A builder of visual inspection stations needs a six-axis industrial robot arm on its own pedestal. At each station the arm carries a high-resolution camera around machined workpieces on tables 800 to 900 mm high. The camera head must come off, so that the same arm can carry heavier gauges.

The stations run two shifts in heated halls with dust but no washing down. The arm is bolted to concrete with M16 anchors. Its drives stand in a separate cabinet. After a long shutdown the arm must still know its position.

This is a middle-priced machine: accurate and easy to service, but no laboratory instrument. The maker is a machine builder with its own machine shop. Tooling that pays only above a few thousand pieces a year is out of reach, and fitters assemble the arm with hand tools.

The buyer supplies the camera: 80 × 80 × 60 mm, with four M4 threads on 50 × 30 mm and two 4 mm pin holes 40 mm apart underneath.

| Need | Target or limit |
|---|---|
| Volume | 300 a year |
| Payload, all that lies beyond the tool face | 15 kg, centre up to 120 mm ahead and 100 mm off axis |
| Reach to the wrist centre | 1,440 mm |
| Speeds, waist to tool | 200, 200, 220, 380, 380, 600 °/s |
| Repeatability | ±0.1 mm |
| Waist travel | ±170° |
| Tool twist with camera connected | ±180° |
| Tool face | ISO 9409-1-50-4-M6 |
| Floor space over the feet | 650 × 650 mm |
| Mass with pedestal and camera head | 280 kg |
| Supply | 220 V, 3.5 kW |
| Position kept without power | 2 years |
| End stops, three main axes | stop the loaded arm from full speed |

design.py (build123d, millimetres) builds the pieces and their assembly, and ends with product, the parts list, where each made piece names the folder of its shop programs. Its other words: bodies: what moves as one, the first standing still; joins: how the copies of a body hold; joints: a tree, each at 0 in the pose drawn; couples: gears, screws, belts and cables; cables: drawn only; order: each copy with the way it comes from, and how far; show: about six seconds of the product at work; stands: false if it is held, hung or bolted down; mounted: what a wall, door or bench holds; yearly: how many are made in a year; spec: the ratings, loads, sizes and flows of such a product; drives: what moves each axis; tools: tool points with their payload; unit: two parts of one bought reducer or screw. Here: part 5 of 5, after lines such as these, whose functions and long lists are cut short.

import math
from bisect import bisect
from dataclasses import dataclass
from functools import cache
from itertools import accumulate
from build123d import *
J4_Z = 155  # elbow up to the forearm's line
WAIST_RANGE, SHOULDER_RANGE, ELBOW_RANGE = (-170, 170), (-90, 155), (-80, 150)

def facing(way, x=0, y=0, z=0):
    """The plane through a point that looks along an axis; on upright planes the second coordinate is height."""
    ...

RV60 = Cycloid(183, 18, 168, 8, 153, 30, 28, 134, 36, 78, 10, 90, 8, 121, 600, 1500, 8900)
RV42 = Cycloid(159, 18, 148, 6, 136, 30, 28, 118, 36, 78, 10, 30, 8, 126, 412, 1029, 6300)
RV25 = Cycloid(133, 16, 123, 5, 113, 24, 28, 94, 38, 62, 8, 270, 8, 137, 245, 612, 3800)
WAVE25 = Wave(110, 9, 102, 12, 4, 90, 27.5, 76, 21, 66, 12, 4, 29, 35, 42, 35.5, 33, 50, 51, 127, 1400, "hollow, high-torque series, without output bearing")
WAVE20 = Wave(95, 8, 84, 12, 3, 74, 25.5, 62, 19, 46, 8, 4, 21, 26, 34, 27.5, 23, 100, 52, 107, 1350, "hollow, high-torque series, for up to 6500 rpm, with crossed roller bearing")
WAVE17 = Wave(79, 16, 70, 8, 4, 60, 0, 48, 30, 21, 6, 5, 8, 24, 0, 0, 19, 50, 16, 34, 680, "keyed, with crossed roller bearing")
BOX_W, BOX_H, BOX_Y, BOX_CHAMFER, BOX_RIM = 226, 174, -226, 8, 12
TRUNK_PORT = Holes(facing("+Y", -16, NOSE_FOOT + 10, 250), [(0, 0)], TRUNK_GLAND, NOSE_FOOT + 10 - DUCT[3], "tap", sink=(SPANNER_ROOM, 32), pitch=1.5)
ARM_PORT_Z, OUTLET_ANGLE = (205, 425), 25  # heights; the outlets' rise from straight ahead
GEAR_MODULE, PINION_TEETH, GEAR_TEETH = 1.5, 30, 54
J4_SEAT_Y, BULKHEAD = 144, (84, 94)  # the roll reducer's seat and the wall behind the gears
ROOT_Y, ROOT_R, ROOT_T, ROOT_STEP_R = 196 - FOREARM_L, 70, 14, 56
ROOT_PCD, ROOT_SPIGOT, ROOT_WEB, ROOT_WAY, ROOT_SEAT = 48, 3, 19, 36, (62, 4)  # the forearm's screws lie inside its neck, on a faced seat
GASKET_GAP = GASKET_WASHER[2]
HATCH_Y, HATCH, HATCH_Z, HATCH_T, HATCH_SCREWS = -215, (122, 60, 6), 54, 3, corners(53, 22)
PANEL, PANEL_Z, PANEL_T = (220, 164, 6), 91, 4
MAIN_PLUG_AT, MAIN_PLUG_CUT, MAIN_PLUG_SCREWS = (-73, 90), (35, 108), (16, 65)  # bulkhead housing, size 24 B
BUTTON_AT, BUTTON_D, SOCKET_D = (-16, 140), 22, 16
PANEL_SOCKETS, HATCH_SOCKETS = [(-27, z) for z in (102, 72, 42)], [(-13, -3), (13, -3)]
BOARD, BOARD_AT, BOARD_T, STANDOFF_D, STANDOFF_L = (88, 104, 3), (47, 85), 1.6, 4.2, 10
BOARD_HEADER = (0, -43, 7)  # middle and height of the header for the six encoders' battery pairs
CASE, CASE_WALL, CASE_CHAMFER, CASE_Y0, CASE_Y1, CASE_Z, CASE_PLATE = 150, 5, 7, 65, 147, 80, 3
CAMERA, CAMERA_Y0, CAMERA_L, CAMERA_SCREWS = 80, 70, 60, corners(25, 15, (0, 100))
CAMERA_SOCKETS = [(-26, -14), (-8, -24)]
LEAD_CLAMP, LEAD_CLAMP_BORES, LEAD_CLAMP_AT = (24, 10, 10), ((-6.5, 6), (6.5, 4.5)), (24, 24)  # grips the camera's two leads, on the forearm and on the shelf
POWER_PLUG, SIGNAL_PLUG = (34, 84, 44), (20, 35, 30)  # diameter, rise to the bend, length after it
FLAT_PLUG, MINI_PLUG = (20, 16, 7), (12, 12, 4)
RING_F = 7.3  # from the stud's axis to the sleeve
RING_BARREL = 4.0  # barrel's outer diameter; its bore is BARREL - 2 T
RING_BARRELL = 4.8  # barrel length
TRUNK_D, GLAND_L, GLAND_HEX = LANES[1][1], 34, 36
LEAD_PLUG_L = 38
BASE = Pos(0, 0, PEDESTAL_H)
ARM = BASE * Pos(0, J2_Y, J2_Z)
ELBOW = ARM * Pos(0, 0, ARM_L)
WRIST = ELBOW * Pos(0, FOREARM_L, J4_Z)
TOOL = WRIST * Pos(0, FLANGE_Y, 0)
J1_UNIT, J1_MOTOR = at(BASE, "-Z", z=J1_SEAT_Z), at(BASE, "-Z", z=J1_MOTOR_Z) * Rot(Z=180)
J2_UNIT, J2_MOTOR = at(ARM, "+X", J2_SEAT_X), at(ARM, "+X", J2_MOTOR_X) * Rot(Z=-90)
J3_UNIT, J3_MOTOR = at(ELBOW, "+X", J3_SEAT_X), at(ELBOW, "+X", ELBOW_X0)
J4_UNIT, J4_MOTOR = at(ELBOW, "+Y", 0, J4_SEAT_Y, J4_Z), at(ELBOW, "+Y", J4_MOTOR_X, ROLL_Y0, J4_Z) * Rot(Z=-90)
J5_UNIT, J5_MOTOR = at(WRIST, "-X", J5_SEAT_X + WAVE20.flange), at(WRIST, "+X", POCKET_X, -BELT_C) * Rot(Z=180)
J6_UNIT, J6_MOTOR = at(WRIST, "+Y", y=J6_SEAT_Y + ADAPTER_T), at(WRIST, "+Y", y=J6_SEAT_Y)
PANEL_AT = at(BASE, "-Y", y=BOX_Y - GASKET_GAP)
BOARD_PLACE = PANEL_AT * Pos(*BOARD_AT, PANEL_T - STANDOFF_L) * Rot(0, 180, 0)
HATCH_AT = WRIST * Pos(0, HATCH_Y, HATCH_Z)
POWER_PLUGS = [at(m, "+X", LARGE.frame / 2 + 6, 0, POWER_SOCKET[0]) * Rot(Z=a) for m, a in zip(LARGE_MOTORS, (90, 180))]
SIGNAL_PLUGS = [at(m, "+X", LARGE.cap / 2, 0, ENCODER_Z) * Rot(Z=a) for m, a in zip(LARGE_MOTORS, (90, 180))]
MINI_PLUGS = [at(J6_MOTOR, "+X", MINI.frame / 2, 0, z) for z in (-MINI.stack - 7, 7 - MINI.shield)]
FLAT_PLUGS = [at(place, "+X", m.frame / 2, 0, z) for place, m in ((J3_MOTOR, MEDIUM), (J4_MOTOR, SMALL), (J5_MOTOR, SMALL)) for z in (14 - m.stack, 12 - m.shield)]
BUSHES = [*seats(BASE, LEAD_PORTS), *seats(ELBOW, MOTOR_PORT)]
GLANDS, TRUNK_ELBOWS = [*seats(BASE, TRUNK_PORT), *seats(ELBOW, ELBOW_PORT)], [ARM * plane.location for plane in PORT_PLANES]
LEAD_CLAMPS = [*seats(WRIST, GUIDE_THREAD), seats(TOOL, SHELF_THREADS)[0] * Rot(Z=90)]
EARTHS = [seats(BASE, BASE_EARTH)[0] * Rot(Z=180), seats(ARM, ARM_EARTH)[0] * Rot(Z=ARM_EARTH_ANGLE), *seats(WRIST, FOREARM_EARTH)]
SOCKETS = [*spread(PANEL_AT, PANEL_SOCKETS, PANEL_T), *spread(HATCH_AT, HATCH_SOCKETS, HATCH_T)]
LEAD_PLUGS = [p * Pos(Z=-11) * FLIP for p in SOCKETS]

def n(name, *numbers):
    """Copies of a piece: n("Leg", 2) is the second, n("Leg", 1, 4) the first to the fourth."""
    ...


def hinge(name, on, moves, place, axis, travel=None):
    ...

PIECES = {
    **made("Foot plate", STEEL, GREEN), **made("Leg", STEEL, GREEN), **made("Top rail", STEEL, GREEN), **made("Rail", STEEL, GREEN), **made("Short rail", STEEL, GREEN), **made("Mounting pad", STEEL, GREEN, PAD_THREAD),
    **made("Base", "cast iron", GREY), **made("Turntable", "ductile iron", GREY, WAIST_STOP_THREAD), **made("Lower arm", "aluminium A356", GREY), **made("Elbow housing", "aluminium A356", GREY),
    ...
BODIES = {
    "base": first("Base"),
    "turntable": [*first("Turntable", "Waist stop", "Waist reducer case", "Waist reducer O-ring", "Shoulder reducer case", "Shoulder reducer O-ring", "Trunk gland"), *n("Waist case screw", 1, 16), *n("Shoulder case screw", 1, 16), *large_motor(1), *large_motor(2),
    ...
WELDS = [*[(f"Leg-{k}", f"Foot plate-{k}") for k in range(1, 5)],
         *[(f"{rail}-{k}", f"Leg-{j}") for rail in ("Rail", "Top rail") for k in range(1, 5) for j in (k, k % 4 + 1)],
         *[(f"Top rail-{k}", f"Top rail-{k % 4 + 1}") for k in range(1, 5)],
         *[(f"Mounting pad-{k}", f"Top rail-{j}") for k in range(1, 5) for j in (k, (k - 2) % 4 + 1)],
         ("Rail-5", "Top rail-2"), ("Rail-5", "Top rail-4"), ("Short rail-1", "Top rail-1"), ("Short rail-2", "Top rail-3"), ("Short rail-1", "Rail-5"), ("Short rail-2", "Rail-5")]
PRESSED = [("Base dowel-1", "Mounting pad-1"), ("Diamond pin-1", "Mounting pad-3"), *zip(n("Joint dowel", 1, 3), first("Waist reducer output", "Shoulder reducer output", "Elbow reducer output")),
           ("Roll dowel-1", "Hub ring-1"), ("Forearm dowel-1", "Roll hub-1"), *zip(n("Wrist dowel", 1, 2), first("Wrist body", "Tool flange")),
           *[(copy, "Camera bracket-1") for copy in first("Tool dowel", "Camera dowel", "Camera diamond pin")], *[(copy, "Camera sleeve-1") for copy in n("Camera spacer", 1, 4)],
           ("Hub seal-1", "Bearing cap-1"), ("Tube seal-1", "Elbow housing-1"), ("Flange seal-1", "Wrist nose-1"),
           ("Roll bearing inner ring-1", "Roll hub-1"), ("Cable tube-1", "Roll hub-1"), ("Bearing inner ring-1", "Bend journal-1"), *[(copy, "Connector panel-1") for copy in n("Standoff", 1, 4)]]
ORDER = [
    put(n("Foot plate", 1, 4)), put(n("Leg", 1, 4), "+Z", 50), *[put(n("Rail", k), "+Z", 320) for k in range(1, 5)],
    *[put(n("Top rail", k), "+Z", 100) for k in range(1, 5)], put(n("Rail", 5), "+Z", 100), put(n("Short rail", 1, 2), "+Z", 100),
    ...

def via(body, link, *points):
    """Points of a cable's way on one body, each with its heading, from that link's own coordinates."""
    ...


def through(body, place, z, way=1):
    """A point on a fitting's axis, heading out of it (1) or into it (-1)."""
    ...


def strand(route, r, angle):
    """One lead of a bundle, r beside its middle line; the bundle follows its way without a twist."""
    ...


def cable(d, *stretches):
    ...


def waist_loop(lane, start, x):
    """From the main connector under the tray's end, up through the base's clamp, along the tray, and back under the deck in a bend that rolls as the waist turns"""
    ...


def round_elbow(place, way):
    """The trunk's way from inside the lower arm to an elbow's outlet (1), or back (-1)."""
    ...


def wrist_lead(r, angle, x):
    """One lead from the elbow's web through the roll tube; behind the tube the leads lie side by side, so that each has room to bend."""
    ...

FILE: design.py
def clamped(body, clamp, k, way=1):
    """A camera lead's way through its bore in a lead clamp."""
    return via(body, clamp, *[((LEAD_CLAMP_BORES[k][0], way * y, LEAD_CLAMP[2] / 2), (0, way, 0)) for y in (-LEAD_CLAMP[1] / 2, LEAD_CLAMP[1] / 2)])


def terminal(body, place, way):
    """A lead's end in a ring terminal, heading out of it (1) or into it (-1)."""
    return via(body, place, ((RING_F + RING_BARRELL - 1, 0, RING_BARREL / 2), (way, 0, 0)))


def contact(x, z):
    """A lead's end in the back of the main connector; x from its middle."""
    return via("base", BASE, ((MAIN_PLUG_AT[0] + x, PLUG_BACK, z), (0, -1, 0)))


PLUG_BACK = BOX_Y - GASKET_GAP - PANEL_T + 14
POWER_END = [p * facing("+X", POWER_PLUG[2] - 4, 0, POWER_PLUG[1]).location for p in POWER_PLUGS]
SIGNAL_END = [p * facing("+X", SIGNAL_PLUG[2] - 4, 0, SIGNAL_PLUG[1]).location for p in SIGNAL_PLUGS]
LOWER_RUN = [*waist_loop(0, 56, -54), *via("turntable", BASE, ((0, 105, 200), (-0.7, 0, 1)))]
# Between their glands the loops at shoulder and elbow lie in braided sleeves, and so do both bundles in the base.
# The shoulder's loop is 750 long and the elbow's 800; from stop to stop neither comes taut, or bends on less than 78.
ARM_IN, ARM_OUT = round_elbow(TRUNK_ELBOWS[0], -1), round_elbow(TRUNK_ELBOWS[1], 1)
SHOULDER_LOOP = [*through("turntable", GLANDS[0], GLAND_L), *via("turntable", BASE, ((-9, 406, 301), (0.1, 0.8, 0.55))),
                 *via("lower arm", ARM, ((21, 322, 91), (0.2, -0.05, 1)), ((56, 232, 229), (0.15, -0.9, 0.45))), ARM_IN[0]]
ELBOW_LOOP = [ARM_OUT[-1], *via("lower arm", ARM, ((145, 232, 437), (0.35, 0.9, -0.25)), ((145, 345, 421), (-0.45, 0.9, 0.05))),
              *via("elbow", ELBOW, ((73, 405, -150), (-0.85, 0.2, 0.45)), ((-21, 357, -77), (-0.35, -0.8, 0.5))), *through("elbow", GLANDS[1], GLAND_L, -1)]
TO_ARM = [*waist_loop(1, 88, -78), *via("turntable", BASE, ((-14, 125, 200), (-0.15, 0, 1))), *through("turntable", GLANDS[0], -TRUNK_PORT.depth), *SHOULDER_LOOP, *ARM_IN[1:]]
UPPER_RUN = [*TO_ARM, *via("lower arm", ARM, ((140, 0, ARM_PORT_Z[0] + 36), (0, 0, 1)), ((140, 0, ARM_PORT_Z[1] - 36), (0, 0, 1))), *ARM_OUT[:-1], *ELBOW_LOOP, *through("elbow", GLANDS[1], -8, -1)]

WRIST_RUN = [*via("elbow", ELBOW, ((8, 76, 94), (-0.05, -0.4, 1)), ((0, BULKHEAD[0] + 5, J4_Z), (0, 1, 0))), *via("forearm", WRIST, ((0, ROOT_Y + ROOT_WEB, 0), (0, 1, 0)))]
TO_TWIST = via("forearm", WRIST, ((-42, -300, 0), (-0.5, 1, 0)), ((-74, -235, 0), (0, 1, 0)), ((-74, -45, 0), (0, 1, 0)))
# From clamp to clamp the camera's leads are 700 long, and hang beside the wrist in a spiral wrap; a full turn of the twist takes up 600 at most, at any bend.
CAMERA_LOOP = [*via("forearm", WRIST, ((96, -56, 53), (0.75, 0.55, -0.35)), ((218, 5, -78), (0.45, 0.45, -0.75))), *via("wrist", WRIST, ((247, 105, -138), (-0.1, 1, 0)), ((195, 195, -80), (-0.6, 0.25, 0.75))),
               *via("flange", TOOL, ((66, 28, 38), (-0.9, -0.15, 0.35)))]
WRAP_D = 13
# Diameters of the leads. Eleven lie round the elbow motor's in a trunk of 24; seven go on through the roll tube, in a bundle of 18.
LARGE_LEAD, MEDIUM_LEAD, SMALL_LEAD, ENCODER_LEAD, EARTH_LEAD = 9, 7, 6, 5, 3
DATA_LEAD, SUPPLY_LEAD = (d for _, d in LEAD_CLAMP_BORES)
STRAND_R, TRUNK = 9, [ENCODER_LEAD, *[SMALL_LEAD, ENCODER_LEAD] * 3, DATA_LEAD, SUPPLY_LEAD, EARTH_LEAD, EARTH_LEAD]
STRAND_ANGLES = [360 * (sum(TRUNK[:k]) + d / 2) / sum(TRUNK) for k, d in enumerate(TRUNK)]
UPPER = [strand(UPPER_RUN, STRAND_R, angle) for angle in STRAND_ANGLES]
WRIST_LEADS = [wrist_lead(r, angle, 5.5 * (k - 2.5)) for k, (r, angle) in enumerate(((6, 190), (6, 130), (6, 250), (6, 70), (0, 0), (6, 310), (6, 10)))]
MOTOR_LEADS = [strand(through("elbow", BUSHES[2], 2), 5, angle) for angle in (45, 225, 135, 315)]

CABLES = [
    cable(LARGE_LEAD, strand(LOWER_RUN, 4.6, 90), via("turntable", BUSHES[1], ((0, -3, -4), (0, 0, 1)), ((0, -3, 6), (0, 0, 1))), via("turntable", BASE, ((-128, 55, 278), (-0.45, -1, 0.1))), through("turntable", POWER_END[0], 0, -1)),
    cable(LARGE_LEAD, strand(LOWER_RUN, 4.6, 270), via("turntable", BUSHES[0], ((2, -3, -8), (0, 0, 1)), ((2, -3, 6), (0, 0, 1))), via("turntable", BASE, ((-108, 96, 232), (-1, -0.15, 0))), through("turntable", POWER_END[1], 0, -1)),
    cable(ENCODER_LEAD, strand(LOWER_RUN, 5.5, 0), via("turntable", BUSHES[1], ((0, 5, -8), (0, 0, 1)), ((0, 5, 6), (0, 0, 1))), via("turntable", BASE, ((-92, 78, 335), (0.05, -0.45, 1))), through("turntable", SIGNAL_END[0], 0, -1)),
    cable(ENCODER_LEAD, strand(LOWER_RUN, 5.5, 180), via("turntable", BUSHES[0], ((-3, 4, -8), (0, 0, 1)), ((-3, 4, 6), (0, 0, 1))), via("turntable", BASE, ((-225, 112, 296), (-1, 0, 0.3))), through("turntable", SIGNAL_END[1], 0, -1)),
    *[cable(d, run, lead, through("elbow", plug, FLAT_PLUG[2], -1)) for d, run, lead, plug in zip((MEDIUM_LEAD, *TRUNK), (UPPER_RUN, *UPPER), MOTOR_LEADS, FLAT_PLUGS)],
    *[cable(TRUNK[3 + k], UPPER[3 + k], WRIST_LEADS[k], through("forearm", FLAT_PLUGS[4 + k], FLAT_PLUG[2], -1)) for k in range(2)],
    *[cable(TRUNK[5 + k], UPPER[5 + k], WRIST_LEADS[2 + k], strand(TO_TWIST, 3, 270 - 180 * k), through("wrist", MINI_PLUGS[k], MINI_PLUG[2], -1)) for k in range(2)],
    *[cable(TRUNK[7 + k], through("base", LEAD_PLUGS[k], LEAD_PLUG_L), via("base", BASE, ((-36, -156, PANEL_SOCKETS[k][1] - 25), (-0.5, 0, -1))), UPPER[7 + k][1:], WRIST_LEADS[4 + k],
            via("forearm", WRIST, ((x, HATCH_Y + y - 26, -18), (0, 1, 0))), through("forearm", LEAD_PLUGS[3 + k], LEAD_PLUG_L, -1)) for k, (x, y) in enumerate(HATCH_SOCKETS)],
    *[cable(TRUNK[7 + k], through("forearm", SOCKETS[3 + k], 1), via("forearm", HATCH_AT, ((HATCH_SOCKETS[k][0] + 10, 26, 36), (0.4, 1, -0.1))), clamped("forearm", LEAD_CLAMPS[0], k), strand(CAMERA_LOOP, 3, 180 * (1 - k)),
            clamped("flange", LEAD_CLAMPS[1], k), via("flange", TOOL, ((u, CAMERA_Y0 - 7, CASE_Z + v), (0, 1, 0)))) for k, (u, v) in enumerate(CAMERA_SOCKETS)],
    cable(4, through("base", LEAD_PLUGS[2], LEAD_PLUG_L), via("base", BASE, ((-46, -162, 54), (-1, 0, 0.7))), contact(10, 72)),
    cable(4, through("base", PANEL_AT * Pos(*BUTTON_AT, PANEL_T), -30, -1), via("base", BASE, ((-40, -180, 133), (-1, 0, -0.3))), contact(8, 126)),
    cable(5, through("base", BOARD_PLACE * Pos(*BOARD_HEADER), BOARD_T), via("base", BASE, ((5, -172, 70), (-1, 0, 0.55))), contact(13, 108)),
    cable(EARTH_LEAD, terminal("base", EARTHS[0], 1), via("base", BASE, ((-45, -166, 150), (-1, 0, -0.2))), contact(-10, 126)),
    cable(EARTH_LEAD, strand(TO_ARM, STRAND_R, STRAND_ANGLES[10]), via("lower arm", ARM, ((126, 0, ARM_PORT_Z[0] - 36), (0, 0, -1)), ((92, 48, 48), (-0.5, 0, -1))), terminal("lower arm", EARTHS[1], -1)),
    cable(EARTH_LEAD, UPPER[9], WRIST_LEADS[6], via("forearm", WRIST, ((-40, -300, -14), (-0.5, 1, 0)), ((-72, -230, -22), (0, 1, 0))), terminal("forearm", EARTHS[2], -1)),
    *[cable(TRUNK_D, loop) for loop in (SHOULDER_LOOP, ELBOW_LOOP)],
    cable(WRAP_D, CAMERA_LOOP),
]

product = {
    "name": "Six-axis inspection robot, 15 kg, 1440 mm, with camera head and pedestal",
    "yearly": 300,
    "pieces": PIECES,
    "bodies": BODIES,
    "joins": [*[[a, b, "weld"] for a, b in WELDS], *[[a, b, "press"] for a, b in PRESSED]],
    # The ranges are each axis's own. The controller also keeps the links off the pedestal, and the camera head, where it is fitted, off the forearm.
    "joints": [
        hinge("waist", "base", "turntable", J1_UNIT, "+Z", list(WAIST_RANGE)),
        hinge("shoulder", "turntable", "lower arm", J2_UNIT, "-X", list(SHOULDER_RANGE)),
        hinge("elbow", "lower arm", "elbow", J3_UNIT, "+X", list(ELBOW_RANGE)),
        hinge("roll", "elbow", "forearm", J4_UNIT, "+Y", [-180, 180]),
        hinge("bend", "forearm", "wrist", WRIST, "+X", [-135, 135]),
        hinge("twist", "wrist", "flange", J6_UNIT, "+Y", [-360, 360]),
        hinge("waist rotor", "turntable", "waist rotor", J1_MOTOR, "+Z"),
        hinge("shoulder rotor", "turntable", "shoulder rotor", J2_MOTOR, "-X"),
        hinge("elbow rotor", "elbow", "elbow rotor", J3_MOTOR, "+X"),
        hinge("roll input", "elbow", "roll input", J4_UNIT, "+Y"),
        hinge("roll rotor", "elbow", "roll rotor", J4_MOTOR, "+Y"),
        hinge("bend input", "forearm", "bend input", J5_UNIT, "+X"),
        hinge("bend rotor", "forearm", "bend rotor", J5_MOTOR, "+X"),
        hinge("twist rotor", "wrist", "twist rotor", J6_MOTOR, "+Y"),
    ],
    # One to three degrees past each limit of the three main axes a buffer meets its lug, or the waist's pin its block. Peak torque and the arm's weight press a buffer with 22 MPa at the shoulder and 18 at the elbow.
    "couples": [
        {"follows": "waist rotor", "drive": "waist", "ratio": -RV42.ratio, "between": ["Waist input gear-1", "Waist reducer output-1"], "unit": True},
        {"follows": "shoulder rotor", "drive": "shoulder", "ratio": RV60.ratio, "between": ["Shoulder input gear-1", "Shoulder reducer output-1"], "unit": True},
        {"follows": "elbow rotor", "drive": "elbow", "ratio": -RV25.ratio, "between": ["Elbow input gear-1", "Elbow reducer output-1"], "unit": True},
        {"follows": "roll input", "drive": "roll", "ratio": -WAVE25.ratio, "between": ["Roll wave generator-1", "Roll reducer output-1"], "unit": True},
        {"follows": "roll rotor", "drive": "roll input", "ratio": -GEAR_TEETH / PINION_TEETH, "between": ["Roll pinion-1", "Roll gear-1"]},
        {"follows": "bend input", "drive": "bend", "ratio": -WAVE20.ratio, "between": ["Bend wave generator-1", "Bend reducer output-1"], "unit": True},
        {"follows": "bend rotor", "drive": "bend input", "between": ["Motor pulley-1", "Bend pulley-1"], "belt": "Belt-1"},
        {"follows": "twist rotor", "drive": "twist", "ratio": -WAVE17.ratio, "between": ["Twist wave generator-1", "Twist reducer output-1"], "unit": True},
    ],
    # Each rating is the lesser of what the motor gives through its gearing, at 80%, and what the reducer bears.
    "drives": [
        {"joint": "waist", "by": ["Large motor stator-1", "Large motor rotor-1"], "rated": RV42.rated, "peak": RV42.peak, "speed": 200, "brake": True},
        {"joint": "shoulder", "by": ["Large motor stator-2", "Large motor rotor-2"], "rated": RV60.rated, "peak": RV60.peak, "speed": 200, "brake": True},
        {"joint": "elbow", "by": ["Elbow motor stator-1", "Elbow motor rotor-1"], "rated": RV25.rated, "peak": RV25.peak, "speed": 220, "brake": True},
        {"joint": "roll", "by": ["Small motor stator-1", "Small motor rotor-1"], "rated": WAVE25.rated, "peak": WAVE25.peak, "speed": 380, "brake": True},
        {"joint": "bend", "by": ["Small motor stator-2", "Small motor rotor-2"], "rated": WAVE20.rated, "peak": WAVE20.peak, "speed": 380, "brake": True},
        {"joint": "twist", "by": ["Twist motor stator-1", "Twist motor rotor-1"], "rated": WAVE17.rated, "peak": WAVE17.peak, "speed": 600, "brake": True},
    ],
    "tools": [{"on": "Tool flange-1", "at": list(TOOL.position), "payload_kg": 15}],
    # Rails. The cabinet (220 V, 3.5 kVA) holds six PWM drives and the supplies; its cable ends on the main connector.
    #   Motor phases, 220 V, from drives 1 to 6.  Brakes, 24 V 3.1 A, one switched output on each drive.  Encoders, 5 V 0.1 A each, from their drives.
    #   Encoder backup, 3.6 V 0.6 mA, from the battery board's two cells of 7.7 Ah.  Camera, 24 V 0.5 A, from the cabinet.
    # Each drive trips on overcurrent, and the cabinet's fuses guard the 24 V and 5 V rails.
    # Axis      rated / peak A   brake A   drive   cable of motor, earth and brake   cable of encoder and battery (3 pairs)
    # waist     10 / 30          0.9       1       1 (4 x 1.5 + 2 x 0.5 mm2)         3
    # shoulder  10 / 30          0.9       2       2 (4 x 1.5 + 2 x 0.5)             4
    # elbow     4.5 / 13.5       0.45      3       5 (4 x 1 + 2 x 0.34)              6
    # roll      2.8 / 8.4        0.3       4       7 (4 x 0.75 + 2 x 0.34)           8
    # bend      2.8 / 8.4        0.3       5       9 (4 x 0.75 + 2 x 0.34)           10
    # twist     1.3 / 3.9        0.25      6       11 (4 x 0.75 + 2 x 0.34)          12
    # The cores are fine-stranded, in ETFE. Each encoder reads its motor's thermal protector and reports it with the count.
    # In the main connector the 40 A contacts take the six phases of waist and shoulder, the 16 A ones the other twelve, and the 4 A ones 12 brake wires, 24 of the encoders, 8 user signals and 2 of the button. Earths and screens end on its frame.
    # The camera's Ethernet runs from panel socket 1 through cables 13 and 15, its supply and trigger from socket 2 through 14 and 16; with these on, the twist is set to 200 degrees each way.
    # Cable 17 brings the cabinet's user signals to socket 3. Through 18 the release button, while held, lets go the one brake that is chosen at the cabinet.
    # Cable 19 holds a battery pair for each encoder, spliced to its cable behind the main connector.
    # Cables 20, 21 and 22 (1.5 mm2) earth base, lower arm and forearm. Turntable, elbow and wrist are earthed through the motors, which sit on their bare seats. 23 and 24 are the sleeves of the two outer loops, and 25 is the wrap on the camera's leads.
    # The stop buttons are on cabinet and pendant: their two channels take torque off all six drives and open the brakes' supply, so the springs hold every axis. There is no fan.
    # Cables 13 to 16 end in M12 plugs, which pass the glands and the roll tube; those of 15 and 16, outside the robot, are left out
    "cables": CABLES,
    "order": ORDER,
    "show": [
        {"move": {"waist": -85, "shoulder": 35, "elbow": -10, "bend": -45}, "seconds": 1.5},
        {"move": {"waist": -20, "shoulder": 20, "elbow": -25, "roll": 70, "bend": -60, "twist": -90}, "seconds": 1.5},
        {"move": {"waist": 90, "shoulder": 45, "elbow": 35, "roll": -60, "bend": 50, "twist": 120}, "seconds": 2},
        {"move": {"waist": 0, "shoulder": 0, "elbow": 0, "roll": 0, "bend": 0, "twist": 0}, "seconds": 1.5},
    ],
    "stands": False,
    "mounted": n("Foot plate", 1, 4),
    "spec": {"grams": 248000, "volts": 220, "watts": 3500, "mates": [["Tool flange-1", "PCD 50"]]},
}
